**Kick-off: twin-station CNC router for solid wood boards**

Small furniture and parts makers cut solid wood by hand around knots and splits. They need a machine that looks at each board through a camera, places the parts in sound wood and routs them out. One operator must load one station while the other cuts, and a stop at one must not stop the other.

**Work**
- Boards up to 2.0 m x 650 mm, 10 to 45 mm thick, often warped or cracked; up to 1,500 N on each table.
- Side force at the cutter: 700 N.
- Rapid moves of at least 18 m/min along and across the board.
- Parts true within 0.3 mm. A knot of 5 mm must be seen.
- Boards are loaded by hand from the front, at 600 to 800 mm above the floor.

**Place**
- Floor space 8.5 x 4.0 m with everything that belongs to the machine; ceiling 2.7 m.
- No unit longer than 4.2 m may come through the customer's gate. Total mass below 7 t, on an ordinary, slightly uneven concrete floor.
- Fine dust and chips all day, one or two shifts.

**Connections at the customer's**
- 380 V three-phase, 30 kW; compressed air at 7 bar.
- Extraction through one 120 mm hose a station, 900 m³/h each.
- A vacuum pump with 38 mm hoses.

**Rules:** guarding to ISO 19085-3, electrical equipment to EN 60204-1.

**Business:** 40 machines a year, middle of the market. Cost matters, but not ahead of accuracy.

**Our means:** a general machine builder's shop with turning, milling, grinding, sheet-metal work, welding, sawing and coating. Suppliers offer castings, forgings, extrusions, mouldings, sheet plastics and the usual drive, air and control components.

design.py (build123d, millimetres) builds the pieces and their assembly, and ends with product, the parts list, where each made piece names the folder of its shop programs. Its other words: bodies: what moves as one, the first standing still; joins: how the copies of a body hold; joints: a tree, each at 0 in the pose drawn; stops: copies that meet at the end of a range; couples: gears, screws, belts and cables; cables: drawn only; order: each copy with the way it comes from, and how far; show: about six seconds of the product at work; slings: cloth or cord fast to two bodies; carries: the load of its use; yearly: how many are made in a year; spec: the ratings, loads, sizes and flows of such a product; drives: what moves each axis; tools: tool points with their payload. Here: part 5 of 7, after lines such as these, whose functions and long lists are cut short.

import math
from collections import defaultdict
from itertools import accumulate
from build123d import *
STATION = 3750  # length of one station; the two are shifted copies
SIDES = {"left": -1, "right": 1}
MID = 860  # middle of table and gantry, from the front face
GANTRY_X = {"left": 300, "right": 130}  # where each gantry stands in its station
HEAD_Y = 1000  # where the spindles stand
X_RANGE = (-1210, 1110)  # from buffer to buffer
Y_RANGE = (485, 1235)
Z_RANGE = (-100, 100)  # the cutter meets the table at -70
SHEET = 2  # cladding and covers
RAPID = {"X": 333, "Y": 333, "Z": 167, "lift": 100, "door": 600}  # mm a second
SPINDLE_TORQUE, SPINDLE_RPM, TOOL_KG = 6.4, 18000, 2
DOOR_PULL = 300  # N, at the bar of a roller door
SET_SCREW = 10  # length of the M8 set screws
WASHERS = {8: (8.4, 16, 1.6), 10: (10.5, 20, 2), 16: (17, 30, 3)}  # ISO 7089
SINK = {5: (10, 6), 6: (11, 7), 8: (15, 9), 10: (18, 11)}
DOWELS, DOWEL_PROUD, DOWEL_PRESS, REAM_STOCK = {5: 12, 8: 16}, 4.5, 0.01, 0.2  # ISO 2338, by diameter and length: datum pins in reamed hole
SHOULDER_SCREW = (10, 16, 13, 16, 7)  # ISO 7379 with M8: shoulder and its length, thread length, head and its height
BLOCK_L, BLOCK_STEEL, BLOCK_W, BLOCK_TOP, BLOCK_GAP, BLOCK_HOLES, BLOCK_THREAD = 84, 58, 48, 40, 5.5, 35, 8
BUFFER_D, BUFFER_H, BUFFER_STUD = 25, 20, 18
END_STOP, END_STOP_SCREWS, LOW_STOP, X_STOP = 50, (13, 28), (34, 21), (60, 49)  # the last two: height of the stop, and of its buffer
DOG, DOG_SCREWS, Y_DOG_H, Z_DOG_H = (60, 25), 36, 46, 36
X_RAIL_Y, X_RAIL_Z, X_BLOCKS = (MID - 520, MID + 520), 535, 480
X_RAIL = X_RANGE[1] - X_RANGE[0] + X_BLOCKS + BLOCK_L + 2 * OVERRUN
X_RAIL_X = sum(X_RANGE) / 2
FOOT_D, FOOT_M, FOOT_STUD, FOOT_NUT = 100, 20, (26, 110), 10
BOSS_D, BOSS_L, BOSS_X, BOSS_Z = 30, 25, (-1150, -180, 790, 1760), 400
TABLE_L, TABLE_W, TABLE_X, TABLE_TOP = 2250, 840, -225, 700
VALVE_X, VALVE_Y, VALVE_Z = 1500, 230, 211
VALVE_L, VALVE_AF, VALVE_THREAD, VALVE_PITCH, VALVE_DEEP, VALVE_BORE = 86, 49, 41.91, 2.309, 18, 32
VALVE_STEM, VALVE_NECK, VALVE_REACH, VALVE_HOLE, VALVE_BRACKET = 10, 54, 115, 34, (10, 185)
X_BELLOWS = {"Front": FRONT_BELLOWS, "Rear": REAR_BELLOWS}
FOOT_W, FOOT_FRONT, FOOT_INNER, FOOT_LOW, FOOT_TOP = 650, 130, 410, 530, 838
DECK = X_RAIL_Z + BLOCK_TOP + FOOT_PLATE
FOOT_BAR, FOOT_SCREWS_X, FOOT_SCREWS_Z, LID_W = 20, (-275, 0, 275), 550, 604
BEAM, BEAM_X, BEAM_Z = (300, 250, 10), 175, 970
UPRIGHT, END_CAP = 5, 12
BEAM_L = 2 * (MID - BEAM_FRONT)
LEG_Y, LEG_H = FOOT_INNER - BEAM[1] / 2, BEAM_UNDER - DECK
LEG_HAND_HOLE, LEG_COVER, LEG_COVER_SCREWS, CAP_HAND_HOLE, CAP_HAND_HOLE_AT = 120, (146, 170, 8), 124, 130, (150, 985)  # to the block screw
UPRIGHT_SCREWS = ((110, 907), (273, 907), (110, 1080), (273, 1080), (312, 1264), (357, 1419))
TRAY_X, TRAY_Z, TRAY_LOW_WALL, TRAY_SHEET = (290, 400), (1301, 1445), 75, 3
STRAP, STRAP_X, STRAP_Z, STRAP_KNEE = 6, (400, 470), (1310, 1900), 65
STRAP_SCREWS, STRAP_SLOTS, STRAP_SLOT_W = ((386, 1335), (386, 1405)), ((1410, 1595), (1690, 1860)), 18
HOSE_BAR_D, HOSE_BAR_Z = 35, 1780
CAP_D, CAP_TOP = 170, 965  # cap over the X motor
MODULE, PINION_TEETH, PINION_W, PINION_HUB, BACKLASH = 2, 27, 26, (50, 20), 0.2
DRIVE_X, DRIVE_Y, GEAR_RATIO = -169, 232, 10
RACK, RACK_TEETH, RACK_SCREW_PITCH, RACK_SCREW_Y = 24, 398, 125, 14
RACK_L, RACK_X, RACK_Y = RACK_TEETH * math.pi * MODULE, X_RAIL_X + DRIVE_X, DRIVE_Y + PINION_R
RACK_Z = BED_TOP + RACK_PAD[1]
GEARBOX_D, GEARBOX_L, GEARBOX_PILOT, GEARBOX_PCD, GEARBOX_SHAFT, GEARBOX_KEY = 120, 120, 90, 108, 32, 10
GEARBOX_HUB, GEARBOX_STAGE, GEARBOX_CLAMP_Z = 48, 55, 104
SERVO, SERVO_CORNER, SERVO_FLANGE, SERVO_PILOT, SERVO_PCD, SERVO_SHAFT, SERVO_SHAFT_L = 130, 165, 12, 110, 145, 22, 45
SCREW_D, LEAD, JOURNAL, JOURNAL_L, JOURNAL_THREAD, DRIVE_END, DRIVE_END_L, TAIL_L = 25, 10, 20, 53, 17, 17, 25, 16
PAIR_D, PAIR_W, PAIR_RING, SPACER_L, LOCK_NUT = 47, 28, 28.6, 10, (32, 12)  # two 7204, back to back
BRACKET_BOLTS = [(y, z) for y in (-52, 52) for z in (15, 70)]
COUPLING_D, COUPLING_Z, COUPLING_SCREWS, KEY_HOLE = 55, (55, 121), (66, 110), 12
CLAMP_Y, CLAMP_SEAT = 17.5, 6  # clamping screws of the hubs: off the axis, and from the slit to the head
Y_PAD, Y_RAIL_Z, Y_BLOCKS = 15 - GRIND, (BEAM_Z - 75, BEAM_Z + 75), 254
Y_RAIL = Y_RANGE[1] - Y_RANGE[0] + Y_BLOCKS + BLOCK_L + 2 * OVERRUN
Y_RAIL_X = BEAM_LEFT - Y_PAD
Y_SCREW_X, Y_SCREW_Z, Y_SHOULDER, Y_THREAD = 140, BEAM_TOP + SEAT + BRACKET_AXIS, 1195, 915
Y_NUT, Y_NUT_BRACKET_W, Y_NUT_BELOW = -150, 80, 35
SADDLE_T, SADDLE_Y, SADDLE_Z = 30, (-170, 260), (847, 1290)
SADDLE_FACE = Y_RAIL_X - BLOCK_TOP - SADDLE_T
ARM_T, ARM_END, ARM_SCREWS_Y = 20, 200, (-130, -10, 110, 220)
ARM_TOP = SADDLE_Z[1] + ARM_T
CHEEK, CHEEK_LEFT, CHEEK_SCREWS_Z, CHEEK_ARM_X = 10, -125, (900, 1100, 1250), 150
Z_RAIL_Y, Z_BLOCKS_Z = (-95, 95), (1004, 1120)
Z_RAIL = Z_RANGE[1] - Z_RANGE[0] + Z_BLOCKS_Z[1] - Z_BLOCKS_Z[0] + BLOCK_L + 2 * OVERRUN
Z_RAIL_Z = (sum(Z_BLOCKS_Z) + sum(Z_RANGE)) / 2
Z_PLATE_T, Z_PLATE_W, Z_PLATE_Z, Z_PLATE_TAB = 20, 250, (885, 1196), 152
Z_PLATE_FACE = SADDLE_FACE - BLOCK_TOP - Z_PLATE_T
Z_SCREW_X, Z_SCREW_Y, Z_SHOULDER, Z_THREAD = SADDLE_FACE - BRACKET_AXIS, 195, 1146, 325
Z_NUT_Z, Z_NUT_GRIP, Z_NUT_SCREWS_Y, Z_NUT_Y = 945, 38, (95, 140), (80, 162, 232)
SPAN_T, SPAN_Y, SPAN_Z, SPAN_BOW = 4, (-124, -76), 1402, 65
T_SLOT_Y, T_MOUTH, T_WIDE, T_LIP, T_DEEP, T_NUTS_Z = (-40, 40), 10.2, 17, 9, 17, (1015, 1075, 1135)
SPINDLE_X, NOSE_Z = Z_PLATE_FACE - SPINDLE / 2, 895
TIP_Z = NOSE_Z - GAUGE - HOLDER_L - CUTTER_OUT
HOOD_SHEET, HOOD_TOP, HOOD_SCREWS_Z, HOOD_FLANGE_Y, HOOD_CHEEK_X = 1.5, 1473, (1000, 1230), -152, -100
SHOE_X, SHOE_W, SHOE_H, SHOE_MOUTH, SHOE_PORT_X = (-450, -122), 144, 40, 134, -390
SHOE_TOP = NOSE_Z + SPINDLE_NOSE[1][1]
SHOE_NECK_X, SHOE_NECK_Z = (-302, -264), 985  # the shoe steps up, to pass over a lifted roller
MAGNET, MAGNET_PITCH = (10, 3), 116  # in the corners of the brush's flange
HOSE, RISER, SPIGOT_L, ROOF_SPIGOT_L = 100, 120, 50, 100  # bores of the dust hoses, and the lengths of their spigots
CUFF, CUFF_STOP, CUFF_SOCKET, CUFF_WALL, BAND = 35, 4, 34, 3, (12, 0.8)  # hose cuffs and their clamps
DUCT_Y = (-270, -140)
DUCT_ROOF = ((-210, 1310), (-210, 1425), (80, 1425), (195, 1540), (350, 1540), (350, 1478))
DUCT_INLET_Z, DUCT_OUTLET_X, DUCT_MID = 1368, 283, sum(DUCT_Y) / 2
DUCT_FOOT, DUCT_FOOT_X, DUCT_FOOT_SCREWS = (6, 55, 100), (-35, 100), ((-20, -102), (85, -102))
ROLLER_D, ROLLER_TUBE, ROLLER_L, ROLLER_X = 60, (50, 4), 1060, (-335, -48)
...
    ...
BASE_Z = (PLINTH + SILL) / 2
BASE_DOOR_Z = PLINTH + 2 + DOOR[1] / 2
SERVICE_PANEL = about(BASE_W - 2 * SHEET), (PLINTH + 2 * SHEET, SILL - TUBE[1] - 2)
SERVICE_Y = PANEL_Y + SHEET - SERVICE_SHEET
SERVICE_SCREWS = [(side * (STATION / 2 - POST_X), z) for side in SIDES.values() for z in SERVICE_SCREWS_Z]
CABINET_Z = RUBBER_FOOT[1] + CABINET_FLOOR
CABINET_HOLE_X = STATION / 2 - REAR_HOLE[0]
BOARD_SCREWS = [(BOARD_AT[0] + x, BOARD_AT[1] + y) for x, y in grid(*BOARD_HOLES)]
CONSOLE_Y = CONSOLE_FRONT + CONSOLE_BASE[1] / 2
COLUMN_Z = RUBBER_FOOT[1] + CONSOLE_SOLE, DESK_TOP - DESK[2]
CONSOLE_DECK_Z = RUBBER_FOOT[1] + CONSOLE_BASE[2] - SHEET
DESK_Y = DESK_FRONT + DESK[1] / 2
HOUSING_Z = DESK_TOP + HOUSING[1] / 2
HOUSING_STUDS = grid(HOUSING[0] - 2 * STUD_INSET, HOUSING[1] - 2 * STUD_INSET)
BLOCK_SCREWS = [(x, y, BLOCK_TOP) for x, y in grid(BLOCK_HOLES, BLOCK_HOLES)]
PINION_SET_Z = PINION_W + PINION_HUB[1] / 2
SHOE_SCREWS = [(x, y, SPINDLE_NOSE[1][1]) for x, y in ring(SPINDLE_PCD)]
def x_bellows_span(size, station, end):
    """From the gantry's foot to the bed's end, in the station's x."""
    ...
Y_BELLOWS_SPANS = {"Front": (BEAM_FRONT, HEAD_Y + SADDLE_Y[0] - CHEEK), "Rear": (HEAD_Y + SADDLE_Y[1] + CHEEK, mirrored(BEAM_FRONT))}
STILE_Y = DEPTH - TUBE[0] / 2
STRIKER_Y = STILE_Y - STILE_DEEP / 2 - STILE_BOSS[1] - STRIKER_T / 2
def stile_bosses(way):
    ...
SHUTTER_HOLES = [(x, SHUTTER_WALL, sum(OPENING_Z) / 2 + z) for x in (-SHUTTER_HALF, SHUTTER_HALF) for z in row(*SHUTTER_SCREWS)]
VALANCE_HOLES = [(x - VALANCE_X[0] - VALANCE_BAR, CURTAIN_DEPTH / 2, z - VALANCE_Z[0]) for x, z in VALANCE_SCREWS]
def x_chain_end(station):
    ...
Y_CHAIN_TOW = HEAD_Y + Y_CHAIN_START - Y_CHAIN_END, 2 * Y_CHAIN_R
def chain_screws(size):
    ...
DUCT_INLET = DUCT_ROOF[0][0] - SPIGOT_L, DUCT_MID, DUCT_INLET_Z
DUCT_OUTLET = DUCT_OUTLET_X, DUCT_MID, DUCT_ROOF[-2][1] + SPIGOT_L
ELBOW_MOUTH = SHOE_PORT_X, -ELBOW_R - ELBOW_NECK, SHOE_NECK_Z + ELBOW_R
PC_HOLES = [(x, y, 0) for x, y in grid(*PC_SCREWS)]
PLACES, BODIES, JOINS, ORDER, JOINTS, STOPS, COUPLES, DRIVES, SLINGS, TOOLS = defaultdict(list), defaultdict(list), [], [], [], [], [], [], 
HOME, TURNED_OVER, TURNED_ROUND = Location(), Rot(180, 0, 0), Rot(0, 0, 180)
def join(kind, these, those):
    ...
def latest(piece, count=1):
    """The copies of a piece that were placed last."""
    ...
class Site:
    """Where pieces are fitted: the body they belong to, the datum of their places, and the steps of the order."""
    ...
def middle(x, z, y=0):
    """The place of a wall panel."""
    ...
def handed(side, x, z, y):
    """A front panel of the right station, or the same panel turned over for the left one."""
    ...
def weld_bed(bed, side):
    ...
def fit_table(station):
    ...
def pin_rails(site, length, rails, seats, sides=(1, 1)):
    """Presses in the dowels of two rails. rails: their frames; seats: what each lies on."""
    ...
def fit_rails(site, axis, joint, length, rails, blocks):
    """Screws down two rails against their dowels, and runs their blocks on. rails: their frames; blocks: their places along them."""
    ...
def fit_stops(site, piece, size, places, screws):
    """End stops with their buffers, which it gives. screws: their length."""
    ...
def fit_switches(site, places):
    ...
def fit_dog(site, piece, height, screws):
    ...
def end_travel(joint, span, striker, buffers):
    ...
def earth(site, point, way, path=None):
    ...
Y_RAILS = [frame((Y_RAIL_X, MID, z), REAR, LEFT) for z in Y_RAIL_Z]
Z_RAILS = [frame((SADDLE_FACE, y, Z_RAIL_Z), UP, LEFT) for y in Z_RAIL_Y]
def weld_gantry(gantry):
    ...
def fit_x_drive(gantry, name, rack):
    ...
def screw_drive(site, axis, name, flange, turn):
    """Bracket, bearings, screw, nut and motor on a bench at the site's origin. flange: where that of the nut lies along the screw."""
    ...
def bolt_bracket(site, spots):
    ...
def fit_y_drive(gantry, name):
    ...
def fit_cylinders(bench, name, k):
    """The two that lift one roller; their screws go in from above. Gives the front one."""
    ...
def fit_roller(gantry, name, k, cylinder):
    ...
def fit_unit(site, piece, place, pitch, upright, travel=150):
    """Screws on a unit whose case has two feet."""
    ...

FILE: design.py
def fit_z_axis(saddle, name):
    joint, span = f"{name} Z", Z_RANGE
    saddle.joint(joint, "slide", (SADDLE_FACE, 0, Z_RAIL_Z), UP, span)
    fit_rails(saddle, "Z", joint, Z_RAIL, Z_RAILS, [z - Z_RAIL_Z for z in Z_BLOCKS_Z])
    buffers = fit_stops(saddle, "End stop", LOW_STOP, Z_STOPS, 40)
    fit_switches(saddle, Z_SWITCHES)
    slide = saddle.aside(body=joint)
    nose = slide.at(Pos(SPINDLE_X, 0, NOSE_Z))
    motor = nose.step([nose.copy("Spindle"), nose.copy("Spindle rotor", body=f"{name} spindle")])
    for z in T_NUTS_Z:
        slide.put("Slot nut", [frame((Z_PLATE_FACE - T_LIP, y, z), UP, RIGHT) for y in T_SLOT_Y], travel=500)
    bench = slide.aside()
    plate = bench.put("Z plate", [(Z_PLATE_FACE, 0, Z_PLATE_Z[0])])
    bench.dowel([(Z_PLATE_FACE, y, z) for y, z in SPINDLE_DOWELS], LEFT, plate, 8)
    bench.dowel([(Z_PLATE_FACE + Z_PLATE_T, y, z) for y, z in Z_BLOCK_DOWELS], RIGHT, plate)
    slide.bring(bench, "Z plate", RIGHT, 150)
    slide.screw("Cap", 8, 25, [(Z_PLATE_FACE + Z_PLATE_T - SINK[8][1], y, z) for y in T_SLOT_Y for z in T_NUTS_Z], RIGHT)
    end_travel(joint, span, fit_dog(slide.at(Z_DOG), "Z dog", Z_DOG_H, 40), buffers)
    slide.put("Cable mast", [(0, 0, Z_PLATE_Z[1])])
    slide.screw("Cap", 6, 16, [(x, y, Z_PLATE_Z[1] + SPAN_T) for x, y in MAST_SCREWS], UP)
    cuff = fit_tool(nose, name, motor[1])
    saddle.bring(slide, "Z slide", LEFT)
    saddle.screw("Cap", 6, 20, [(Z_PLATE_FACE + SINK[6][1], y, z) for y, z in Z_BLOCK_SCREWS], LEFT, 220, joint)
    site = saddle.at(Pos(Z_SCREW_X, Z_SCREW_Y, Z_SHOULDER))
    drive, _ = screw_drive(site, "Z", name, Z_NUT_Z - Z_SHOULDER, 0)
    site.bring(drive, "Z drive", LEFT)
    bolt_bracket(site, BRACKET_BOLTS)
    saddle.screw("Cap", 10, 45, [(Z_PLATE_FACE - Z_NUT_GRIP + SINK[10][1], y, z) for y, z in Z_NUT_SCREWS], LEFT, 160, joint)
    nose.joint(f"{name} spindle", "hinge", (0, 0, 0), DOWN)
    DRIVES.append({"joint": f"{name} spindle", "by": motor, "rated": SPINDLE_TORQUE, "peak": 1.2 * SPINDLE_TORQUE, "speed": 6 * SPINDLE_RPM})
    return cuff


def fit_cuff(mouth, bore, spigot_):
    """Pushes a hose cuff over a spigot that ends at the site's origin, and clamps it."""
    cuff = mouth.put(f"Hose cuff {bore}", travel=60)
    join("press", cuff, spigot_)  # a push fit, which only its clamp makes tight
    join("clamp", mouth.put(f"Hose clamp {bore}", [(0, 0, -CUFF / 2)], in_place="opened"), cuff)
    return cuff


def hang(site, name, ends, kind, other):
    """A bellows, chain or hose of this site's body, whose far end is fast to another body."""
    join(kind, name, ends)
    SLINGS.append([name[0], other, site.body])


def fit_chain(site, piece, link, towed, towing):
    """A cable chain whose fixed end link lies at the site's origin. towed: the place of the other end link, on the towing body."""
    names = [site.copy(piece, body=towing), site.copy(link), site.copy(link, towed, towing)]
    hang(site.at(body=towing), names[:1], names[1:], "snap", site.body)
    return names


def fit_head_covers(saddle):
    duct = saddle.aside(Pos(0, 0, ARM_TOP))
    y = DUCT_MID
    rear = duct.put("Duct side", [(0, DUCT_Y[1] - SHEET, 0)])
    roof = duct.weld("Duct roof", [(0, y, 0)], rear, FRONT)
    floor = duct.weld("Duct floor", [(0, y, 0)], rear, FRONT)
    duct.weld("Duct side", [(0, DUCT_Y[0], 0)], roof + floor, FRONT)
    duct.weld("Duct foot", [(0, DUCT_Y[1], 0)], rear, REAR)
    inlet = duct.weld("Hose spigot", [facing((DUCT_ROOF[0][0], y, DUCT_INLET_Z - ARM_TOP), LEFT)], roof, LEFT)
    outlet = duct.weld("Riser spigot", [(DUCT_OUTLET_X, y, DUCT_ROOF[-2][1] - ARM_TOP)], roof)
    cuffs = [fit_cuff(duct.at(Pos(0, 0, -ARM_TOP) * facing(mouth, way)), bore, spigot_) for mouth, way, bore, spigot_ in ((DUCT_INLET, LEFT, HOSE, inlet), (DUCT_OUTLET, UP, RISER, outlet))]
    saddle.bring(duct, "duct")
    saddle.screw("Cap", 6, 16, [(x, y, ARM_TOP + DUCT_FOOT[0]) for x, y in DUCT_FOOT_SCREWS], UP)
    hood = saddle.aside()
    hood.weld("Head lid", [(0, 0, HOOD_TOP)], hood.put("Head cover", [(0, 0, SADDLE_Z[0])]))
    saddle.bring(hood, "head cover", LEFT, 450)
    saddle.screw("Button", 6, 10, [(SADDLE_FACE - HOOD_SHEET, HOOD_FLANGE_Y, z) for z in HOOD_SCREWS_Z], LEFT, 450)
    saddle.screw("Button", 6, 10, [(HOOD_CHEEK_X, SADDLE_Y[1] + CHEEK + HOOD_SHEET, z) for z in HOOD_SCREWS_Z], REAR, 100)
    return cuffs


def fit_tool(nose, name, rotor):
    """Dust shoe and cutter. Gives the cuff on the shoe."""
    level = SHOE_TOP - NOSE_Z
    shoe = nose.aside(Pos(0, 0, level))
    floor = shoe.put("Shoe floor")
    top = shoe.weld("Shoe top", [HOME], floor)
    for way in (FRONT, REAR):
        shoe.weld("Shoe side", [(0, way[1] * (SHOE_W - SHEET) / 2, 0)], top + floor, way)
    elbow = shoe.weld("Shoe elbow", [(SHOE_PORT_X - SPINDLE_X, 0, SHOE_NECK_Z - SHOE_TOP)], top)
    cuff = fit_cuff(shoe.at(Pos(-SPINDLE_X, 0, -SHOE_TOP) * facing(ELBOW_MOUTH, FRONT)), HOSE, elbow)
    nose.bring(shoe, "dust shoe", DOWN)
    nose.screw("Cap", 5, 10, [(x, y, z - SHEET) for x, y, z in SHOE_SCREWS], DOWN, 100)
    skirt = nose.aside(Pos(0, 0, level - SHOE_H))
    brush = skirt.put("Brush")
    magnets = skirt.put("Magnet", [(x, y, -MAGNET[1]) for x, y in grid(MAGNET_PITCH, MAGNET_PITCH)], travel=20)
    join("glue", magnets, brush)
    join("magnet", magnets, floor)
    nose.bring(skirt, "brush", DOWN)
    tool = nose.aside(body=f"{name} spindle")
    holder = tool.put("Tool holder")
    cutter = tool.put("Cutter", [(0, 0, TIP_Z - NOSE_Z)], DOWN)
    join("clamp", holder, cutter + [rotor])  # the ER32 collet squeezes the cutter, and the spindle's drawbar holds the taper
    nose.bring(tool, "tool", DOWN)
    TOOLS.append({"on": cutter[0], "at": nose.point((0, 0, TIP_Z - NOSE_Z)), "payload_kg": TOOL_KG})
    return cuff


def fit_head(gantry, name, caps):
    joint, span = f"{name} Y", [y - HEAD_Y for y in Y_RANGE]
    gantry.joint(joint, "slide", (Y_RAIL_X, HEAD_Y, BEAM_Z), REAR, span)
    fit_rails(gantry, "Y", joint, Y_RAIL, Y_RAILS, [HEAD_Y - MID + y for y in row(Y_BLOCKS, 2)])
    buffers = fit_stops(gantry, "End stop", LOW_STOP, Y_STOPS, 40)
    fit_switches(gantry, Y_SWITCHES)
    fit_y_drive(gantry, name)
    saddle = gantry.at(Pos(0, HEAD_Y, 0), joint)
    bench = saddle.aside()
    plate = bench.put("Saddle plate", [(SADDLE_FACE, 0, SADDLE_Z[0])])
    pin_rails(bench, Z_RAIL, Z_RAILS, plate * 2, Z_RAIL_SIDES)
    bench.dowel([(SADDLE_FACE, y, z) for y, z in Z_BRACKET_DOWELS], LEFT, plate)
    bench.dowel([(SADDLE_FACE + SADDLE_T, y, z) for y, z in Y_BLOCK_DOWELS], RIGHT, plate)
    end_travel(joint, span, fit_dog(bench.at(Y_DOG), "Y dog", Y_DOG_H, 50), buffers)
    saddle.bring(bench, "saddle plate", LEFT, 150)
    saddle.screw("Cap", 6, 30, [(SADDLE_FACE + SINK[6][1], y, z) for y, z in Y_BLOCK_SCREWS], LEFT)
    shoe = fit_z_axis(saddle, name)
    saddle.put("Saddle arm", [(0, 0, SADDLE_Z[1])], travel=250, path=[(0, 0, 3), (35, 0, 0), (0, 0, 300)])
    level = ARM_TOP - SINK[8][1]
    saddle.screw("Cap", 8, 25, [(SADDLE_FACE + SADDLE_T / 2, y, level) for y in ARM_SCREWS_Y] + [(Y_SCREW_X + x, Y_NUT + y, level) for x, y in Y_NUT_SCREWS], UP)
    fit_unit(saddle, "Junction box", Pos(*HEAD_JUNCTION_AT, ARM_TOP), JUNCTION_SCREWS, True)
    saddle.put("Cable post", [(0, 0, ARM_TOP)])
    saddle.screw("Cap", 6, 16, [(x, y, ARM_TOP + SPAN_T) for x, y in POST_FOOT_SCREWS], UP)
    for end, cap, way, y in zip(("Front", "Rear"), caps, (FRONT, REAR), (SADDLE_Y[0] - CHEEK, SADDLE_Y[1] + CHEEK)):
        cheek = saddle.put("Saddle cheek", [(0, y - CHEEK * (y > 0), SADDLE_Z[0])], way, 60)
        saddle.screw("Cap", 6, 20, [(x, y, z) for x, z in CHEEK_SCREWS], way)
        hang(saddle, saddle.put(f"{end} Y bellows", [(0, Y_BELLOWS_SPANS[end][1] - HEAD_Y, 0)], travel=600), [cap, *cheek], "glue", gantry.body)
    tray = gantry.at(frame((Y_CHAIN_X, Y_CHAIN_END, Y_CHAIN_LOW), REAR, UP))
    towed = Pos(Y_CHAIN_TOW[0], 0, Y_CHAIN_TOW[1]) * TURNED_OVER
    tray.step(fit_chain(tray, "Y chain", "Y chain end", towed, joint), travel=300)
    tray.screw("Cap", 5, 10, [(x, y, z - TRAY_SHEET) for x, y, z in chain_screws(Y_CHAIN)], DOWN, path=[(0, 0, -30), (0, -400, 0)])
    saddle.put("Y tow bracket", [(0, Y_CHAIN_START, ARM_TOP)], travel=200)
    saddle.screw("Cap", 6, 16, [(x, y, ARM_TOP + Y_TOW) for x, y in Y_TOW_SCREWS], UP)
    tray.at(towed, joint).screw("Cap", 5, 12, [(x, y, z - Y_TOW) for x, y, z in chain_screws(Y_CHAIN)], DOWN, 100)
    inlet, outlet = fit_head_covers(saddle)
    slide = saddle.at(body=f"{name} Z")
    hang(slide, slide.put("Shoe hose", in_place="threaded"), shoe + inlet, "glue", joint)
    return saddle, outlet


def clad_gantry(gantry):
    housing = gantry.aside()
    sheet = housing.put("Foot housing", [(0, FOOT_FRONT, FOOT_TOP)])
    housing.weld("Motor cap top", [(DRIVE_X, DRIVE_Y, CAP_TOP - SHEET)], housing.weld("Motor cap", [(DRIVE_X, DRIVE_Y, FOOT_TOP)], sheet))
    gantry.bring(housing, "foot housing", FRONT)
    gantry.put("Foot lid", [(0, FOOT_FRONT, FOOT_LOW)], FRONT)
    gantry.screw("Button", 10, 20, [(x, FOOT_FRONT - SHEET, FOOT_SCREWS_Z) for x in FOOT_SCREWS_X], FRONT)
    for way in (FRONT, REAR):
        face = MID + way[1] * (BEAM_L / 2 + END_CAP)
        gantry.put("Upright", [(BEAM_X, face - UPRIGHT * (way == FRONT), BEAM_Z)], way)
        gantry.screw("Button", 10, 16, [(x, face + way[1] * UPRIGHT, z) for x, z in UPRIGHT_SCREWS[2 * (way == REAR):]], way)
        gantry.put("Strap", [(STRAP_X[0], face - STRAP * (way == FRONT), STRAP_Z[0])], way)
        gantry.screw("Cap", 6, 16, [(x, face + way[1] * STRAP, z) for x, z in STRAP_SCREWS], way)
    gantry.put("Hose bar", [(sum(STRAP_X) / 2, MID, HOSE_BAR_Z)], travel=200)
    for way in (FRONT, REAR):
        spot = Vector(sum(STRAP_X) / 2, MID, HOSE_BAR_Z) + Vector(way) * (BEAM_L / 2 + END_CAP + STRAP)
        gantry.put("Washer M16", [facing(spot, way)], way)
        gantry.screw("Cap", 16, 30, [spot + Vector(way) * WASHERS[16][2]], way)
    gantry.put("X tow bracket", [(0, mirrored(FOOT_FRONT), X_CHAIN_Z[0] - X_CHAIN[0] / 2)], REAR)
    gantry.screw("Button", 10, 20, [(x, mirrored(FOOT_FRONT) + X_TOW, z) for x, z in UPRIGHT_SCREWS[:2]], REAR)


def leg_cover(way):
    return frame((JUNCTION_AT[0], MID + way[1] * (MID - LEG_Y + BEAM[1] / 2), JUNCTION_AT[1]), LEFT, way)


def build_station(name, side):
    station = Site("frame", Pos(side * STATION / 2, 0, 0), ORDER)
    bed = station.aside()
    bed_ends = weld_bed(bed, side)
    station.bring(bed, "bed", travel=800)
    fit_table(station)
    joint, span = f"{name} X", [x - GANTRY_X[name] for x in X_RANGE]
    station.joint(joint, "slide", (GANTRY_X[name], MID, X_RAIL_Z), RIGHT, span)
    rails = [Pos(X_RAIL_X, y, X_RAIL_Z) for y in X_RAIL_Y]
    pin_rails(station, X_RAIL, rails, latest("X rail pad", 2))
    fit_rails(station, "X", joint, X_RAIL, rails, [GANTRY_X[name] - X_RAIL_X + x for x in row(X_BLOCKS, 2)])
    buffers = [fit_stops(station, "X end stop", X_STOP, stop_places(rail, X_REACH), 70) for rail in rails]
    fit_switches(station, X_SWITCHES)
    station.dowel([(RACK_X + x, RACK_Y + y, RACK_Z) for x, y in RACK_DOWELS], UP, latest("Rack pad"))
    rack = station.put("Rack", [(RACK_X, RACK_Y, RACK_Z)])
    station.screw("Cap", 6, 30, [(RACK_X + x, RACK_Y + RACK_SCREW_Y, RACK_Z + RACK - SINK[6][1]) for x in RACK_HOLES], UP)
    gantry = station.at(Pos(GANTRY_X[name], 0, 0), joint)
    bench = gantry.aside()
    feet, caps = weld_gantry(bench)
    end_travel(joint, span, feet["Front"][0], buffers[0])
    cylinders = [fit_cylinders(bench, name, k) for k in range(len(ROLLER_X))]
    gantry.bring(bench, "gantry")
    gantry.screw("Cap", 6, 30, [(x, rail + y, DECK) for rail in X_RAIL_Y for x, y in X_BLOCK_SCREWS], UP, 900)
    for way in (FRONT, REAR):
        cover = gantry.at(leg_cover(way))
        cover.put("Leg cover")
        cover.screw("Button", 5, 16, [(x, y, LEG_COVER[2]) for x, y in LEG_COVER_HOLES], UP)
    fit_x_drive(gantry, name, rack)
    for k, cylinder in enumerate(cylinders):
        fit_roller(gantry, name, k, cylinder)
    fit_unit(gantry, "Valve block", frame((VALVES_AT[0], mirrored(GUIDE_Y), VALVES_AT[1]), LEFT, REAR), VALVES_SCREWS, False, 200)
    fit_unit(gantry, "Oil pump", frame((PUMP_AT[0], mirrored(GUIDE_Y), PUMP_AT[1]), LEFT, REAR), PUMP_SCREWS, True, 200)
    fit_unit(gantry, "Junction box", leg_cover(REAR) * Pos(0, 0, LEG_COVER[2]), JUNCTION_SCREWS, True)
    head = fit_head(gantry, name, caps)
    clad_gantry(gantry)
    trough = station.at(Pos(X_CHAIN_END, X_CHAIN_Y, X_CHAIN_Z[1]))
    towed = Pos(x_chain_end(name)[0], 0, x_chain_end(name)[1])
    trough.step(fit_chain(trough, f"X chain of the {name} station", "X chain end", towed, joint), path=[(0, 0, 45), (0, 250, 0)])
    for link, t in ((trough, TROUGH[2]), (trough.at(towed, joint), X_TOW)):
        link.screw("Cap", 5, 10, [(x, y, z - t) for x, y, z in chain_screws(X_CHAIN)], DOWN, path=[(0, 0, -30), (0, 250, 0)])
    for row_name, size in X_BELLOWS.items():
        for end, bed_end, plate in zip(SIDES, bed_ends, feet[row_name]):
            cover = station.put(f"{row_name} {end} bellows of the {name} station", [(x_bellows_span(size, name, end)[0], 0, 0)], travel=250, body=joint)
            hang(gantry, cover, [bed_end, plate], "glue", "frame")
    valve = station.at(frame((side * (VALVE_X - STATION / 2), VALVE_Y, VALVE_Z), RIGHT, FRONT))
    valve.step([valve.copy("Vacuum valve"), valve.copy("Valve ball", body=f"{name} valve")])
    for way in (LEFT, RIGHT):
        valve.put("Hose tail", [facing((way[0] * (VALVE_L / 2 + VALVE_BRACKET[0]), 0, 0), way)], way, 60)
    return station, valve, head


def weld_enclosure(shell, side):
    half, rear_y, front_y = TUBE[0] / 2, DEPTH - TUBE[0] / 2, SHEET + TUBE[0] / 2
    rear_posts = shell.put("Rear post", [(x, rear_y, (POST_Z + EAVES) / 2) for x in (-POST_X, POST_X)])
    rear_rails = shell.weld("Rear rail", [(0, rear_y, z) for z in REAR_RAILS_Z[:3]], rear_posts, REAR)
    front_posts, end_rails = [], []
    for x, post in zip((-POST_X, POST_X), rear_posts):
        shell.weld("Floor plate", [Pos(x, rear_y, FLOOR_PLATE_Z) * TURNED_ROUND], [post], DOWN)
        end_rails += shell.weld("End rail", [(x, (SHEET + DEPTH - TUBE[0]) / 2, SILL - half)], [post], FRONT)
        for y in STUBS_Y:
            shell.weld("Floor plate", [(x, y, FLOOR_PLATE_Z)], shell.weld("Stub post", [(x, y, sum(STUB_Z) / 2)], end_rails[-1:], DOWN), DOWN)
        front_posts += shell.weld("Front post", [(x, front_y, (SILL + EAVES) / 2)], end_rails[-1:])
    sill, header = shell.weld("Front rail", [(0, front_y, z) for z in (SILL + half, OPENING_Z[1] + half)], front_posts, FRONT)
    jambs = shell.weld("Front jamb post", [(x, front_y, sum(OPENING_Z) / 2) for x in (OPENING_X[0] - half, OPENING_X[1] + half)], [sill, header], FRONT)
    posts = shell.weld("Rear jamb post", [Pos(end * (CURTAIN_X + half), rear_y, (OPENING_Z[0] + HEADER_Z) / 2) * Rot(0, 0, end * 90) for end in (-1, 1)], rear_rails[1:], REAR)
    track = shell.weld("Curtain track", [(0, rear_y, TRACK_Z + half)], rear_rails[2:] + posts, REAR)
    for end, jamb, post in zip((-1, 1), posts, rear_posts):
        shell.weld("Rear tie", [(end * (CURTAIN_X + TUBE[0] + LONG_RAIL / 2) / 2, rear_y, TRACK_Z + half)], [jamb, post], REAR)
    shell.weld("Track lip", [Pos(0, LIP_Y, OPENING_Z[0] + LIP_LAP) * Rot(0, 180, 0)], rear_rails[1:2], FRONT)
    lip = shell.weld("Track lip", [(0, LIP_Y, TRACK_Z - LIP_LAP)], track, FRONT)
    shell.weld("Panel boss", [facing((end * (STRIKER_END + CURTAIN_OPEN + BOSS_D / 2), LIP_Y, STRIKER_Z[1]), FRONT) for end in (-1, 1)], lip, FRONT)  # they stop the open curtains
    tops = [shell.weld("Top rail", [(0, y, EAVES + half)], under)[0] for y, under in ((half, front_posts), (rear_y, rear_posts))]
    beams = shell.weld("Roof beam", [(x, DEPTH / 2, EAVES + half) for x in (-POST_X, -ROOF_PANEL / 2, ROOF_PANEL / 2, POST_X)], tops)
    shell.weld("Camera beam", [(TABLE_X + x, DEPTH / 2, EAVES + half) for x, _ in CAMERA_SCREWS[::2]], tops)
    outer, x = side > 0, side * (FRAME_X - STIFFENER[0] / 2)
    post = shell.weld("Wall post", [(x, STIFFENER_Y, SILL)], [end_rails[outer], beams[-outer]], (side, 0, 0))
    shell.weld("Wall rail", [(x, STIFFENER_Y - STIFFENER[0] / 2, STIFFENER_Z)], [*post, front_posts[outer]], (side, 0, 0))
    shell.weld("Sill tab", [(side * (x - STATION / 2), SHEET + TAB[1] / 2, SILL) for x in PANEL_SCREWS_X], [sill], DOWN)
    shell.weld("Fascia", [middle(*FASCIA)], [header], FRONT)
    shell.weld("Left jamb", [middle(*LEFT_JAMB)], front_posts[:1] + jambs[:1], FRONT)
    shell.weld("Right jamb", [middle(*RIGHT_JAMB)], front_posts[1:] + jambs[1:], FRONT)
    for k, (end, way) in enumerate(((-1, LEFT), (1, RIGHT))):
        wall = lambda y, z: Pos(end * (FRAME_X + SHEET * (end < 0)), sum(y) / 2, sum(z) / 2) * Rot(0, 0, -90)
        shell.weld("End panel", [wall(*END_PANEL)], [front_posts[k], rear_posts[k], beams[-k]], way)
        shell.weld("Rear side panel", [(end * sum(REAR_SIDE[0]) / 2, DEPTH, sum(REAR_SIDE[1]) / 2)], [rear_posts[k]], REAR)
        if end == side:
            shell.weld("End skirt", [wall(*END_SKIRT)], [end_rails[k], rear_posts[k]], way)


def fit_control(site, piece, place, back, sheets=2, onward=()):
    """A 22 mm control through a panel, with what holds it from behind. onward: the rest of that one's way out."""
    panel = site.at(place)
    panel.put(piece, travel=60)
    panel.put(back, [facing((0, 0, -sheets * SHEET), DOWN)], path=[(0, 0, -60), *onward])


def line_holes(site, d, spots, way, wall):
    join("snap", site.put(f"Grommet {d}", [facing(spot, way) for spot in spots], way), wall)


def fit_guards(shell, name):
    """Roller door and stop boxes in front, and the two curtains with their lock at the rear."""
    joint = f"{name} door"
    front = shell.at(Pos(sum(OPENING_X) / 2, SHEET + TUBE[0], 0))
    unit = front.step([front.copy("Roller door"), front.copy("Door bar", (0, 0, SHUTTER_Z[1]), joint)], REAR)
    front.screw("Cap", 6, 16, SHUTTER_HOLES, REAR, 100)
    span = SHUTTER_Z[0] - SHUTTER_Z[1], 0
    front.joint(joint, "slide", (0, SHUTTER_GUIDE / 2, SHUTTER_Z[1]), UP, span)
    end_travel(joint, span, unit[1], unit[:1] * 2)
    DRIVES.append({"joint": joint, "by": unit, "rated": DOOR_PULL, "peak": DOOR_PULL, "speed": RAPID["door"], "brake": True})
    for x in (-POST_X, POST_X):
        fit_unit(shell, "Stop box", frame((x, SHEET + TUBE[0], STOP_BOX_Z), LEFT, REAR), STOP_BOX_SCREWS, True)
    catch = shell.at(frame((0, LIP_Y, CATCH_Z), RIGHT, FRONT))
    lock = catch.put("Curtain catch")
    catch.screw("Cap", 5, 20, [(x, y, CATCH_SEAT) for x, y in CATCH_HOLES], UP, 100)
    for (end, way), stop in zip((("left", LEFT), ("right", RIGHT)), latest("Panel boss", 2)):
        joint, outward = f"{name} station's {end} curtain", (0, way[0], 0)
        fixed = shell.at(frame((0, STILE_Y, sum(CURTAIN_Z) / 2), way, UP))
        leaf, inward = fixed.at(body=joint), -Vector(outward)
        jamb = fixed.put("Curtain jamb", [(CURTAIN_X, 0, 0)], outward)
        fixed.screw("Cap", 5, 20, [(CURTAIN_X - CURTAIN_JAMB + SINK[5][1], 0, z) for z in CURTAIN_SCREWS_Z], LEFT)
        curtain, stile = leaf.step([fixed.copy("Curtain", (STILE, 0, 0)), leaf.copy("Curtain stile")], outward)
        hang(fixed, [curtain], [*jamb, stile], "glue", joint)
        striker = leaf.put("Curtain striker", [(0, inward.Y * (STILE_Y - STRIKER_Y), STRIKER_Z[0] - sum(CURTAIN_Z) / 2)], path=[(CATCH[0], 0, 0), inward * 150])
        leaf.screw("Button", 5, 12, [Vector(p) + inward * STRIKER_T for p in stile_bosses(tuple(inward))], tuple(inward))
        fixed.joint(joint, "slide", (0, 0, 0), RIGHT, (0, CURTAIN_OPEN), holds_by="hand")
        end_travel(joint, (0, CURTAIN_OPEN), striker[0], [*lock, stop])

def fit_out_enclosure(shell, name, side):
    earth(shell, (-side * POST_X, DEPTH - TUBE[0], POST_EARTH_Z), FRONT)
    shell.screw("Button", 8, 16, [(x, DEPTH - TUBE[0], z) for x in (-POST_X, POST_X) for z in POST_SCREWS_Z], FRONT)
    for x, y in ((x, y) for x in (-POST_X, POST_X) for y in (*STUBS_Y, DEPTH - TUBE[0] / 2)):
        foot = shell.aside(Pos(x, y, 0))
        foot.put("Post foot")
        foot.put("Post nut", [(0, 0, FLOOR_PLATE_Z - POST_FOOT_NUT)])
        shell.bring(foot, "post foot", DOWN, 100)
    fit_guards(shell, name)
    upper = shell.aside()
    upper.put("Rear upper panel", [middle(*REAR_UPPER, DEPTH)])
    upper.put("Valance", [(VALANCE_X[0] + VALANCE_BAR, DEPTH - CURTAIN_DEPTH / 2, VALANCE_Z[0])], FRONT)
    upper.screw("Button", 6, 10, [(x, DEPTH + SHEET, z) for x, z in VALANCE_SCREWS], REAR)
    shell.bring(upper, "rear wall", REAR)
    lower = shell.put("Rear lower panel", [middle(*REAR_LOWER, DEPTH)], REAR)
    line_holes(shell, REAR_HOLE[2], [(side * REAR_HOLE[0], DEPTH + SHEET, REAR_HOLE[1]) for side in SIDES.values()], REAR, lower)
    shell.screw("Button", 5, 12, [(x, DEPTH + SHEET, z) for x in REAR_SCREWS_X for z in REAR_RAILS_Z if (x, z) not in HATCH_SCREWS], REAR)
    shell.put("Chip hatch", [middle(*HATCH_PANEL, DEPTH + SHEET)], REAR)
    shell.screw("Button", 5, 12, [(x, DEPTH + 2 * SHEET, z) for x, z in HATCH_SCREWS], REAR)
    shell.put("Light bar", [(0, y, EAVES) for y in LIGHT_Y], DOWN)
    shell.screw("Button", 5, 12, [(x, y, EAVES - DEVICE_FOOT) for x in row(ROOF_PANEL, 2) for y in LIGHT_Y], DOWN)
    roof = shell.aside(Pos(0, 0, HEIGHT))
    sheet = roof.put("Camera roof", [(0, DEPTH / 2, 0)])
    cuff = fit_cuff(roof.at(facing((*OUTLET_AT, OUTLET_Z - HEIGHT), DOWN)), RISER, roof.weld("Roof spigot", [(*OUTLET_AT, OUTLET_Z - HEIGHT)], sheet))
    shell.bring(roof, "roof")
    shell.put("Roof panel", [(x, DEPTH / 2, HEIGHT) for x in ROOF_X[::2]])
    shell.screw("Button", 5, 12, [(x + u, DEPTH / 2 + v, HEIGHT + SHEET) for x in ROOF_X for u, v in ROOF_SCREWS], UP)
    hood = shell.aside(Pos(TABLE_X, MID, HEIGHT + SHEET))
    sheet = hood.put("Camera hood")
    for way in (FRONT, REAR):
        hood.weld("Camera hood end", [(0, way[1] * (CAMERA_HOOD[1] - SHEET) / 2, 0)], sheet, way)
    hood.weld("Camera bracket", [(0, CAMERA[1] / 2, CAMERA_HOOD[2] - SHEET)], sheet, DOWN, 300)
    hood.put("Camera", [(0, CAMERA[1] / 2, CAMERA_Z + CAMERA[2] / 2)], DOWN, 300)
    hood.screw("Cap", 4, 8, [(x, CAMERA[1] / 2 + CAMERA_BRACKET[0], CAMERA_Z + CAMERA[2] / 2) for x in row(CAMERA_HOLES, 2)], REAR)
    shell.bring(hood, "camera hood")
    shell.screw("Button", 6, 10, [(TABLE_X + x, MID + y, HEIGHT + 2 * SHEET) for x, y in CAMERA_SCREWS], UP)
    shell.put("Lamp plate", [(LAMP_AT[0], -SHEET, LAMP_AT[1])], FRONT)
    for (x, z), piece, back in zip(LAMPS, ("Signal lamp", "Door button"), ("Lamp nut", "Contact block")):
        fit_control(shell, piece, frame((x, -SHEET, z), RIGHT, FRONT), back)
    shell.put("Stop plate", [facing((STOP_AT[0], 0, STOP_AT[1]), FRONT)], FRONT)
    fit_control(shell, "Stop button", frame((STOP_AT[0], -SHEET, STOP_AT[1]), RIGHT, FRONT), "Contact block")
    return cuff


def enclose(station, valve, head, name, side):
    shell = station.aside()
    weld_enclosure(shell, side)
    cuff = fit_out_enclosure(shell, name, side)
    station.bring(shell, "enclosure", travel=HEIGHT + 300)
    saddle, outlet = head
    hang(saddle, saddle.put(f"Riser hose of the {name} station", in_place="threaded"), outlet + cuff, "glue", "frame")
    front = Site("frame", HOME, ORDER)
    front.put("Lower panel", [handed(side, *LOWER_PANEL, PANEL_Y)], path=[(0, -30, 0), (0, 0, -10), (side * STATION, 0, 0)])
    front.screw("Button", 10, 16, [(side * x, PANEL_Y, PANEL_SCREWS_Z) for x in PANEL_SCREWS_X], FRONT)
    front.screw("Button", 8, 16, [(side * (STATION / 2 + x), PANEL_Y, BOSS_Z) for x in BOSS_X], FRONT)
    valve.put("Valve lever", body=f"{name} valve")
    valve.joint(f"{name} valve", "hinge", (0, 0, 0), UP, (-90, 0), holds_by=[f"Valve ball-{len(PLACES['Valve lever'])}", f"Vacuum valve-{len(PLACES['Valve lever'])}"])
    sill = front.aside()
    sill.weld("Sill shelf", [(side * sum(PANEL_X) / 2, 0, SILL_LOW)], sill.put("Sill panel", [handed(side, *SILL_PANEL, 0)]), REAR)
    front.bring(sill, "sill", FRONT)
    front.screw("Button", 10, 16, [(side * x, 0, SILL_SCREWS_Z) for x in PANEL_SCREWS_X], FRONT)


def door_earth(size):
    return LATCH_X + DOOR_HOOK[0] / 2, doorway(size[1])[0] + DOOR_HOOK[1] / 2, -BASE_SHEET - DOOR_HOOK[2] / 2 - 1


def fit_door(site, piece, size, place, earthed=False):
    """Hooks a door in at its foot, and latches its top. place: the middle of its outer face."""
    leaf, bench = site.at(place), site.aside(place)
    sheet = bench.put(piece, [(0, 0, -BASE_SHEET)])
    bench.weld("Door hook", [(x, doorway(size[1])[0], -BASE_SHEET) for x in (-LATCH_X, LATCH_X)], sheet, DOWN)
    join("glue", bench.put(f"{piece} seal", [(0, 0, -BASE_SHEET)], path=[(0, -SEAL_W, 0), (0, 0, -60)]), sheet)
    if earthed:
        earth(bench, door_earth(size), RIGHT)
    leaf.bring(bench, "door", path=[(0, DOOR_HOOK[3] + 1, 0), (0, 0, 150)])
    for x in (-LATCH_X, LATCH_X):
        spot = (x, size[1] / 2 - LATCH_DOWN, 0)
        leaf.step([leaf.copy("Latch plate", spot), leaf.copy("Latch", spot)], travel=40, turn={"at": leaf.point(spot), "axis": leaf.way(UP), "angle": 90})


def build_centre_base(floor):
    base = floor.aside()
    panel = base.weld("Service panel", [middle(*SERVICE_PANEL, SERVICE_Y)], base.put("Centre base", [frame((0, 0, BASE_Z), LEFT, REAR)]), REAR)
    line_holes(base, SERVICE_WAY, [(side * SERVICE_WAY_AT[0], SERVICE_Y + SERVICE_SHEET, SERVICE_WAY_AT[1]) for side in SIDES.values()], REAR, panel)
    for side in SIDES.values():
        fit_unit(base, "Air unit", frame((side * AIR_UNIT_AT[0], SERVICE_Y, AIR_UNIT_AT[1]), RIGHT, FRONT), AIR_UNIT_SCREWS, False, 250)
    floor.bring(base, "centre base", FRONT)
    floor.screw("Button", 8, 16, [(x, SERVICE_Y, z) for x, z in SERVICE_SCREWS], FRONT, 220)
    for x in (-DOOR_X, DOOR_X):
        fit_door(floor, "Base door", DOOR, frame((x, -SEAL_GAP - BASE_SHEET, BASE_DOOR_Z), RIGHT, FRONT))


def mounting_plate(side):
    """The face of a station's mounting plate, seen from behind the machine."""
    return frame((side * CABINET_DOOR_X, CABINET_Y + SHEET + BOSS_L + RACK_PLATE[2], RACK_PLATE_Z), LEFT, REAR)


def cabinet_door(side):
    return frame((side * CABINET_DOOR_X, CABINET_Y + CABINET[1] + SHEET + SEAL_GAP + BASE_SHEET, CABINET_Z + CABINET[2] / 2), LEFT, REAR)


def build_cabinet(floor):
    w, d, h = CABINET
    cabinet = floor.aside()
    y = CABINET_Y + (d + SHEET) / 2
    shell = cabinet.weld("Cabinet shell", [(0, CABINET_Y, CABINET_Z)], cabinet.put("Cabinet floor", [(0, y, RUBBER_FOOT[1])]))
    for side in SIDES.values():
        cabinet.at(mounting_plate(side)).weld("Panel boss", [(u, v, -RACK_PLATE[2] - BOSS_L) for u, v in grid(*RACK_PLATE_BOSSES)], shell, travel=300)
    cabinet.weld("Cabinet front", [frame((0, CABINET_Y + d, CABINET_Z + h / 2), LEFT, REAR)], shell, REAR)
    cabinet.weld("Cabinet top", [(0, y, CABINET_Z + h)], shell)
    cabinet.put("Rubber foot", [(u, y + v, RUBBER_FOOT[1]) for u, v in grid(*CABINET_FEET)], DOWN)
    for name, side in SIDES.items():
        plate = cabinet.aside(mounting_plate(side))
        plate.put("Mounting plate", [(0, 0, -RACK_PLATE[2])])
        for device, ((_, height, _), places) in DEVICES.items():
            for place in places if SHARED.get(device, name) == name else ():
                fit_unit(plate, device, Pos(*place), height + 2 * DEVICE_EAR, True, 220)
        plate.put("Board standoff", BOARD_SCREWS, travel=220)
        plate.put("Output board", [(*BOARD_AT, BOARD_STANDOFF)], travel=220)
        plate.screw("Cap", 3, 6, [(u, v, BOARD_STANDOFF + BOARD[2]) for u, v in BOARD_SCREWS], UP, 220)
        cabinet.bring(plate, "mounting plate", REAR, 320)
        cabinet.at(mounting_plate(side)).screw("Button", 8, 16, [(u, v, 0) for u, v in grid(*RACK_PLATE_BOSSES)], UP, 320)
    for way in (LEFT, RIGHT):
        for piece, z in (("Filter fan", CABINET_FAN[1]), ("Air filter", h - CABINET_FAN[1])):
            join("snap", cabinet.put(piece, [frame((way[0] * w / 2, CABINET_Y + d / 2, CABINET_Z + z), Vector(UP).cross(Vector(way)), way)], way), shell)
        fit_control(cabinet, "Stop button", frame((way[0] * w / 2, CABINET_Y + CABINET_STOP[0], CABINET_Z + CABINET_STOP[1]), REAR, way), "Contact block", 1, [(0, -100 * way[0], 0), (d, 0, 0)])
    for name, side in SIDES.items():
        join("snap", cabinet.put(f"Cable entry of the {name} station", [frame((side * CABINET_HOLE_X, CABINET_Y, REAR_HOLE[1]), RIGHT, FRONT)], FRONT), shell)
    cabinet.put("Mains gland", [facing((w / 2, CABINET_Y + d / 2, CABINET_Z + MAINS_Z), RIGHT)], RIGHT)
    cabinet.put("Gland nut", [facing((w / 2 - SHEET, CABINET_Y + d / 2, CABINET_Z + MAINS_Z), LEFT)], path=[(-55, 0, 0), (0, d, 0)])
    switch = cabinet.at(frame((w / 2, CABINET_Y + d / 2, CABINET_Z + MAIN_SWITCH_Z), REAR, RIGHT))
    switch.put("Switch handle")
    switch.put("Main switch", [Pos(0, 0, -SHEET) * TURNED_OVER], path=[(0, 0, -45), (d, 0, 0)])
    earth(cabinet, (0, y, CABINET_Z), UP, [(0, 0, 100), (CABINET_DOOR_X, 0, 0), (0, d, 0)])
    for side in SIDES.values():
        fit_door(cabinet, "Cabinet door", CABINET_DOOR, cabinet_door(side), True)
    floor.bring(cabinet, "cabinet", REAR)


def build_console(floor):
    console = floor.aside(Pos(CONSOLE_X, 0, 0))
    sole = console.put("Console sole", [(0, CONSOLE_Y, RUBBER_FOOT[1])])
    column = console.weld("Console column", [(0, COLUMN_Y, COLUMN_Z[0])], sole)
    base = console.weld("Console base", [Pos(0, CONSOLE_Y, CONSOLE_DECK_Z) * TURNED_OVER], sole, travel=1000)
    console.weld("Console deck", [(0, CONSOLE_Y, CONSOLE_DECK_Z)], base, travel=1000)
    desk_floor = console.weld("Desk floor", [(0, DESK_Y, COLUMN_Z[1])], column)
    desk_rim = console.weld("Desk rim", [Pos(0, DESK_Y, DESK_TOP - SHEET) * TURNED_OVER], desk_floor)
    desk = console.weld("Desk top", [(0, DESK_Y, DESK_TOP - SHEET)], desk_rim)
    housing = console.weld("Screen housing", [frame((0, HOUSING_FRONT + SHEET, HOUSING_Z), LEFT, REAR)], desk)
    front = console.weld("Screen front", [frame((0, HOUSING_FRONT, HOUSING_Z), LEFT, REAR)], housing, FRONT)
    console.weld("Cover stud", [facing((x, HOUSING_FRONT + SHEET, HOUSING_Z + z), REAR) for x, z in HOUSING_STUDS], front, REAR, 200)
    console.put("Rubber foot", [(x, CONSOLE_Y + y, RUBBER_FOOT[1]) for x, y in grid(*CONSOLE_FEET)], DOWN)
    line_holes(console, CONDUIT_D + 8, [(-CONSOLE_BASE[0] / 2, *CONSOLE_INLET)], LEFT, base)
    line_holes(console, CONSOLE_WAY, [(0, CONSOLE_WAY_Y, DESK_TOP + SHEET)], UP, desk)
    pc = console.at(frame((SCREEN_AT[0], HOUSING_FRONT, SCREEN_AT[1]), RIGHT, FRONT))
    case, glass = pc.step([pc.copy("Panel PC"), pc.copy("Screen")])
    join("glue", [glass], [case])
    pc.screw("Cap", 4, 6, [(x, y, -SHEET) for x, y, _ in PC_HOLES], DOWN, 180)
    console.put("Button strip", [(BUTTON_X, HOUSING_FRONT - SHEET, sum(BUTTON_Z) / len(BUTTON_Z))], FRONT)
    for piece, z in zip(("Stop button", "Stop button", "Selector switch", "Reset button"), BUTTON_Z):
        fit_control(console, piece, frame((BUTTON_X, HOUSING_FRONT - SHEET, z), RIGHT, FRONT), "Contact block")
    back = HOUSING_FRONT + HOUSING[2]
    console.put("Housing back", [frame((0, back, HOUSING_Z), LEFT, REAR)], REAR)
    console.screw("Button", 6, 10, [(x, back + SHEET, HOUSING_Z + z) for x, z in HOUSING_STUDS], REAR)
    mat = console.put("Desk mat", [(0, DESK_FRONT + MAT[1] / 2, DESK_TOP)], FRONT)
    join("glue", mat, desk)
    for piece, x in (("Keyboard", KEYBOARD_X), ("Mouse", MOUSE_X)):
        join("rests", console.put(piece, [(x, DESK_FRONT + MAT[1] / 2 - 15, DESK_TOP + MAT[2])], travel=400), mat)
    floor.bring(console, "console", FRONT)


def build_machine():
    floor = Site("frame", HOME, ORDER)
    stations = {name: build_station(name, side) for name, side in SIDES.items()}
    for name, side in SIDES.items():
        enclose(*stations[name], name, side)
    build_centre_base(floor)
    build_cabinet(floor)
    build_console(floor)


build_machine()


# ================================================================ pieces

GREY, DARK_GREY, WHITE, BLACK, BLUE = "#cfd1ca paint", "#b4b4a9 paint", "#e3eaf0 paint", "#1d1e20 paint", "#14508f paint"
STEEL, SHEET_STEEL, BAR, ALUMINIUM = "mild steel S235", "steel DC01", "steel C45", "aluminium 6061-T6"
PIECES = {}


def made(material, finish, *names):
    PIECES.update({name: {"folder": name.lower().replace(" ", "_"), "material": material, "finish": finish} for name in names})


def bought(name, sold_as, material, finish, grams=None, **words):
    PIECES[name] = {"bought": sold_as, "material": material, "finish": finish, **({"grams": round(grams)} if grams else {}), **words}


def clamp_threads(levels):
    return threads([(1, CLAMP_Y, z) for z in levels], LEFT, 5, 13)


made(STEEL, WHITE, "Bed beam", "Cross member", "Bed leg", "Sole plate", "Bed end", "X rail pad", "Rack pad", "Chip guard", "Skirt rail", "Panel boss", "Valve bracket",
     "Trough bracket", "Chain trough", "Vacuum port", "Switch pad", "Guard arm")
made(STEEL, BLACK, "Table beam", "Table end", "Table plate")
made("phenolic laminate", "#1d1e20 plastic", "Vacuum plate", "Board fence")
made(SHEET_STEEL, BLACK, "Edge strip")
made("MDF", "#5d606b plastic", "Spoil board")  # dyed through, and left porous for the vacuum
made(ALUMINIUM, "aluminium", "Board stop", "Drive plate", "Yoke", "Motor bracket", "Bearing cover", "Tail block", "Y nut bracket", "Z nut bracket", "Saddle plate", "Saddle arm", "Z plate")
made(STEEL, WHITE, "Foot plate", "Foot bar", "Pinion guard", "Gantry leg", "Gantry beam", "End cap", "Tray post", "Chain tray", "Y rail pad", "Bracket pad", "Front guide", "Rear guide",
     "X tow bracket", "Y tow bracket", "Hose bar", "Rear foot plate", "Bellows plate", "Leg cover", "Cable mast", "Cable post")
made(STEEL, GREY, "Upright", "Strap", "Saddle cheek")
made(SHEET_STEEL, GREY, "Foot housing", "Foot lid", "Motor cap", "Motor cap top", "Head cover", "Head lid", "Shoe top", "Shoe floor", "Shoe side", "Duct side", "Duct roof", "Duct floor")
made(STEEL, GREY, "Duct foot", "Hose spigot", "Riser spigot", "Roof spigot", "Door hook")
made(STEEL, "steel", "Roller tube", "Roller hub")
made(BAR, "bright steel", "Roller axle", "Bearing spacer", "X end stop", "End stop", "Y dog", "Z dog")
made("brass C360", "brass", "Guide sleeve")
made(STEEL, GREY, "Top rail", "Front rail", "Front post", "Stub post", "Front jamb post", "Floor plate", "Sill tab")
made(STEEL, WHITE, "Rear rail", "Roof beam", "End rail", "Rear post", "Rear jamb post", "Curtain track", "Track lip", "Curtain striker", "Rear tie", "Camera beam", "Wall post", "Wall rail")
made(SHEET_STEEL, GREY, "Fascia", "Left jamb", "Right jamb", "Lamp plate", "End skirt", "Sill panel", "Sill shelf", "Roof panel", "Camera roof", "Centre base", "Base door")
made(SHEET_STEEL, WHITE, "End panel", "Rear lower panel", "Rear upper panel", "Rear side panel", "Chip hatch")
made(SHEET_STEEL, DARK_GREY, "Lower panel")
made(SHEET_STEEL, BLUE, "Camera hood", "Camera hood end", "Camera bracket")
made(SHEET_STEEL, GREY, "Cabinet shell", "Cabinet top", "Cabinet front", "Cabinet door", "Button strip")
made(SHEET_STEEL, GREY, "Console base", "Console deck", "Desk floor", "Desk rim", "Desk top", "Screen housing", "Screen front", "Housing back")
made(STEEL, GREY, "Service panel", "Cabinet floor", "Console sole", "Console column", "Cover stud")
made(STEEL, "zinc steel", "Mounting plate")
made("FR4", "green plastic", "Output board")
made("rubber", "black rubber", "Desk mat")

for piece in PLACES:
    if " screw M" in piece:
        kind, _, size = piece.split()
        PIECES[piece] = {"bought": f"{'ISO4762' if kind == 'Cap' else 'ISO7380'} {size}", "finish": "blackened steel"}
PIECES.update({name: {"bought": standard} for name, standard in {
    "Set screw": f"ISO4026 M8x{SET_SCREW}", **{f"Washer M{m}": f"ISO7089 M{m}" for m in WASHERS}, **{f"Dowel {d}": f"ISO2338 {d}x{length}" for d, length in DOWELS.items()},
    "Magnet": f"MAGNET {MAGNET[0]}x{MAGNET[1]}", "Foot nut": "ISO4035 M20", "Post nut": "ISO4035 M16", "Bearing inner ring": "BEARING 6004", "Bearing outer ring": "BEARING 6004"}.items()})

bought("Shoulder screw", "shoulder screw ISO 7379, 10 x 16, M8", "steel", "blackened steel", 24, threads=threads([(0, 0, 0)], UP, 8, SHOULDER_SCREW[2], male=True))
bought("Swivel washers", "spherical washer and conical seat DIN 6319, 10.5", "steel", "blackened steel", 11)
bought("Follower", "ball bearing 6300, sealed", "bearing steel", "ground steel", 53)
bought("Follower spacer", "spacer sleeve 18 x 10.5 x 20", "steel", "zinc steel", 26)
for part in ("inner", "outer"):
    bought(f"Roller {part} ring", "ball bearing 61806, sealed, 4.5 kN", "bearing steel", "ground steel", 13)
bought("Earth screw", "earthing screw M5 with captive toothed washer and ring lug", "steel", "zinc steel", 5, threads=threads([(0, 0, 0)], UP, 5, 8, male=True))
bought("Levelling foot", "levelling foot M20, base 100", "steel", "zinc steel", 900, threads=threads([(0, 0, FOOT_STUD[1])], UP, FOOT_M, FOOT_STUD[1] - FOOT_STUD[0], male=True))
bought("Post foot", "levelling foot M16, base 50", "steel", "zinc steel", 220, threads=threads([(0, 0, POST_FOOT_STUD[1])], UP, POST_FOOT_M, POST_FOOT_STUD[1] - POST_FOOT_STUD[0], male=True))
bought("Rubber foot", "rubber foot 50 x 20 with M8 stud", "rubber", "black rubber", 60, threads=threads([(0, 0, CONSOLE_SOLE)], UP, 8, CONSOLE_SOLE, male=True))
bought("Board standoff", "hexagon standoff M3 x 8, male and female", "brass", "brass", 1,
       threads=threads([(0, 0, 0)], UP, 3, 6, male=True) + threads([(0, 0, BOARD_STANDOFF)], UP, 3, 6))
for axis, length in (("X", X_RAIL), ("Y", Y_RAIL), ("Z", Z_RAIL)):
    bought(f"{axis} rail", f"profile rail 25, {length} long", "bearing steel", "ground steel", 3.21 * length)
bought("Rail block", "carriage for profile rail 25, sealed, preloaded, 26.5 kN", "bearing steel", "ground steel", 510, threads=threads(BLOCK_SCREWS, UP, 6, BLOCK_THREAD))
bought("Buffer", "polyurethane buffer 25 x 20 with M6 stud", "TPU", "black rubber", 22, threads=threads([(0, 0, 0)], UP, 6, BUFFER_STUD, male=True))
bought("Limit switch", "inductive proximity switch 18 x 18, range 5 mm, 24 V, PNP, normally closed", "PBT-GF30", "#e07a1a plastic", 45)
bought("Rack", "rack and pinion set, module 2, 27 teeth, hardened", "steel C45", "blackened steel", 10000)
bought("Pinion", "rack and pinion set, module 2, 27 teeth, hardened", "steel 16MnCr5", "bright steel", 520, threads=threads([(PINION_HUB[0] / 2, 0, PINION_SET_Z)], RIGHT, 8, 9))
for part, grams, words in (("", 6500, {"threads": threads([(x, y, 0) for x, y in ring(GEARBOX_PCD)], DOWN, 8, 16) + threads([(x, y, GEARBOX_L) for x, y in ring(SERVO_PCD)], UP, 8, 20)}),
                           (" output", 900, {}), (" input", 500, {"threads": clamp_threads([GEARBOX_CLAMP_Z])})):
    bought(f"Gearbox{part}", "planetary gearbox 120, 10:1, 310 N m, with clamping hub, output on tapered rollers for 6.1 kN radial", "steel", "grey steel", grams, **words)
for axis, rating, grams in (("X", "2 kW, 9.55 N m", 7800), ("Y", "1.5 kW, 7.16 N m", 6800), ("Z", "1.5 kW, 7.16 N m, with 24 V brake", 8600)):
    bought(f"{axis} servo", f"AC servo motor 130, 400 V {rating}, 17-bit encoder", "aluminium", "black paint", 0.75 * grams)
    bought(f"{axis} servo rotor", f"AC servo motor 130, 400 V {rating}, 17-bit encoder", "steel", "bright steel", 0.25 * grams)
for axis, length in (("Y", Y_THREAD), ("Z", Z_THREAD)):
    bought(f"{axis} ball screw", f"ball screw and nut 25 x 10, thread {length} long, 29 kN", "bearing steel", "bright steel", 3.4 * (length + JOURNAL_L),
           threads=threads([(0, 0, JOURNAL_L)], UP, JOURNAL, JOURNAL_THREAD, 1, True))
    bought(f"{axis} ball nut", f"ball screw and nut 25 x 10, thread {length} long, 29 kN", "bearing steel", "grey steel", 572)
for part, grams in (("inner", 70), ("outer", 150)):
    bought(f"Thrust {part} rings", "angular contact bearings 7204, matched pair, back to back", "bearing steel", "ground steel", grams)
bought("Bearing lock nut", "precision lock nut M20 x 1 with locking screws", "steel", "blackened steel", 45, threads=threads([(0, 0, LOCK_NUT[1])], UP, JOURNAL, LOCK_NUT[1], 1))
bought("Coupling", "jaw coupling 55 x 66 with clamping hubs 17 and 22, 60 N m", "aluminium", "aluminium", 330, threads=clamp_threads(COUPLING_SCREWS))
bought("Air cylinder", "compact air cylinder 40 x 75, ISO 21287, with throttle and pilot check valves and reed switches", "aluminium", "aluminium", 620)
bought("Piston rod", "compact air cylinder 40 x 75, ISO 21287, with throttle and pilot check valves and reed switches", "stainless steel 304", "bright steel", 130, threads=threads([(0, 0, CYLINDER_L + ROD_OUT)], UP, 8, 14))
bought("Roller cover", f"polyurethane tube 60 x 5, 80 Shore A, {ROLLER_L} long", "TPU", "#f2dc1e plastic", 1100)
SPINDLE_NAME = "spindle motor 7.5 kW, 380 V, 18,000 rpm, ISO 30, air-cooled, with thermal switch, tool sensors and release button"
bought("Spindle", SPINDLE_NAME, "aluminium", "aluminium", 20000, threads=threads(SHOE_SCREWS, DOWN, 5, 10))
bought("Spindle rotor", SPINDLE_NAME, "steel", "ground steel", 6000)
bought("Tool holder", "collet chuck ISO 30, ER32, 70 long, with 12 mm collet", "steel", "ground steel", 750)
bought("Cutter", "solid carbide router cutter 12 x 52 x 100, two flutes", "carbide", "grey steel")
bought("Slot nut", "T-slot nut M8 for a 10 mm slot", "steel", "blackened steel", 28, threads=threads([(0, 0, T_LIP - 1)], UP, 8, T_DEEP - 1.5))
bought("Brush", "strip brush ring with flange for four magnets, 80 mm bristles", "PA6", "black plastic", 220)
bought("Shoe elbow", "pressed steel duct bend 100, 90 degrees", "steel DC01", GREY, 600)
bought("Tool setter", "tool length setter, 24 V, with side bracket", "stainless steel 304", "bright steel", 750)
for station in SIDES:
    for row_name in X_BELLOWS:
        for end in SIDES:
            bought(f"{row_name} {end} bellows of the {station} station", f"pleated way cover, {row_name.lower()} rail, with hook-and-loop end frames", "fabric", "black fabric", 2500)
    bought(f"X chain of the {station} station", "cable chain 50 x 110 with end links and tie combs", "nylon", "#22305c plastic")
    bought(f"Riser hose of the {station} station", f"stretch dust hose {RISER}, with earthed wire helix", "TPU", "#eef0f2 plastic")
bought("X chain end", "cable chain 50 x 110 with end links and tie combs", "nylon", "#22305c plastic", threads=threads(chain_screws(X_CHAIN), DOWN, 5, CHAIN_END_PLATE))
bought("Shoe hose", f"stretch dust hose {HOSE}, with earthed wire helix", "TPU", "#eef0f2 plastic")
for bore in (HOSE, RISER):
    bought(f"Hose cuff {bore}", f"hose cuff {bore}", "TPU", "#eef0f2 plastic")
    bought(f"Hose clamp {bore}", f"worm-drive hose clamp {bore}, DIN 3017", "stainless steel 304", "bright steel", flexible=True)
for end in Y_BELLOWS_SPANS:
    bought(f"{end} Y bellows", "pleated way cover, beam, with hook-and-loop end frames", "fabric", "black fabric", 1200)
bought("Y chain", "cable chain 34 x 96, radius 120, with end links and tie combs", "nylon", "black plastic")
bought("Y chain end", "cable chain 34 x 96, radius 120, with end links and tie combs", "nylon", "black plastic", threads=threads(chain_screws(Y_CHAIN), DOWN, 5, CHAIN_END_PLATE))
bought("Curtain", "folding curtain 1650 x 1030 with jamb and stile on rollers", "fabric", "#15171c fabric", 3000)
bought("Curtain stile", "folding curtain 1650 x 1030 with jamb and stile on rollers", "aluminium", WHITE, 1900,
       threads=threads(stile_bosses(FRONT), FRONT, 5, 12) + threads(stile_bosses(REAR), REAR, 5, 12))
bought("Curtain jamb", "folding curtain 1650 x 1030 with jamb and stile on rollers", "aluminium", WHITE, 1200)
bought("Curtain catch", "guard lock for two strikers, spring-locked, 24 V to open, two channels, with escape release", "steel", "grey steel", 450)
DOOR_NAME = "machine-guard roller door 3,000 x 1,200, aluminium slats, 24 V 180 W geared motor with brake, safety edge, guard lock and escape release"
bought("Roller door", DOOR_NAME, "aluminium", GREY, 30000)
bought("Door bar", DOOR_NAME, "aluminium", GREY, 3500)
bought("Stop box", "emergency stop button in its own box, 24 V 3 A, two channels, marked 'this station only'", "PC", "#d8202c plastic", 140)
bought("Valance", "pleated fabric strip with end bars", "fabric", "#15171c fabric", 2500, threads=threads(VALANCE_HOLES, REAR, 6, 12))
VALVE_NAME = "ball valve G1 1/4, female, lever, DN 32"
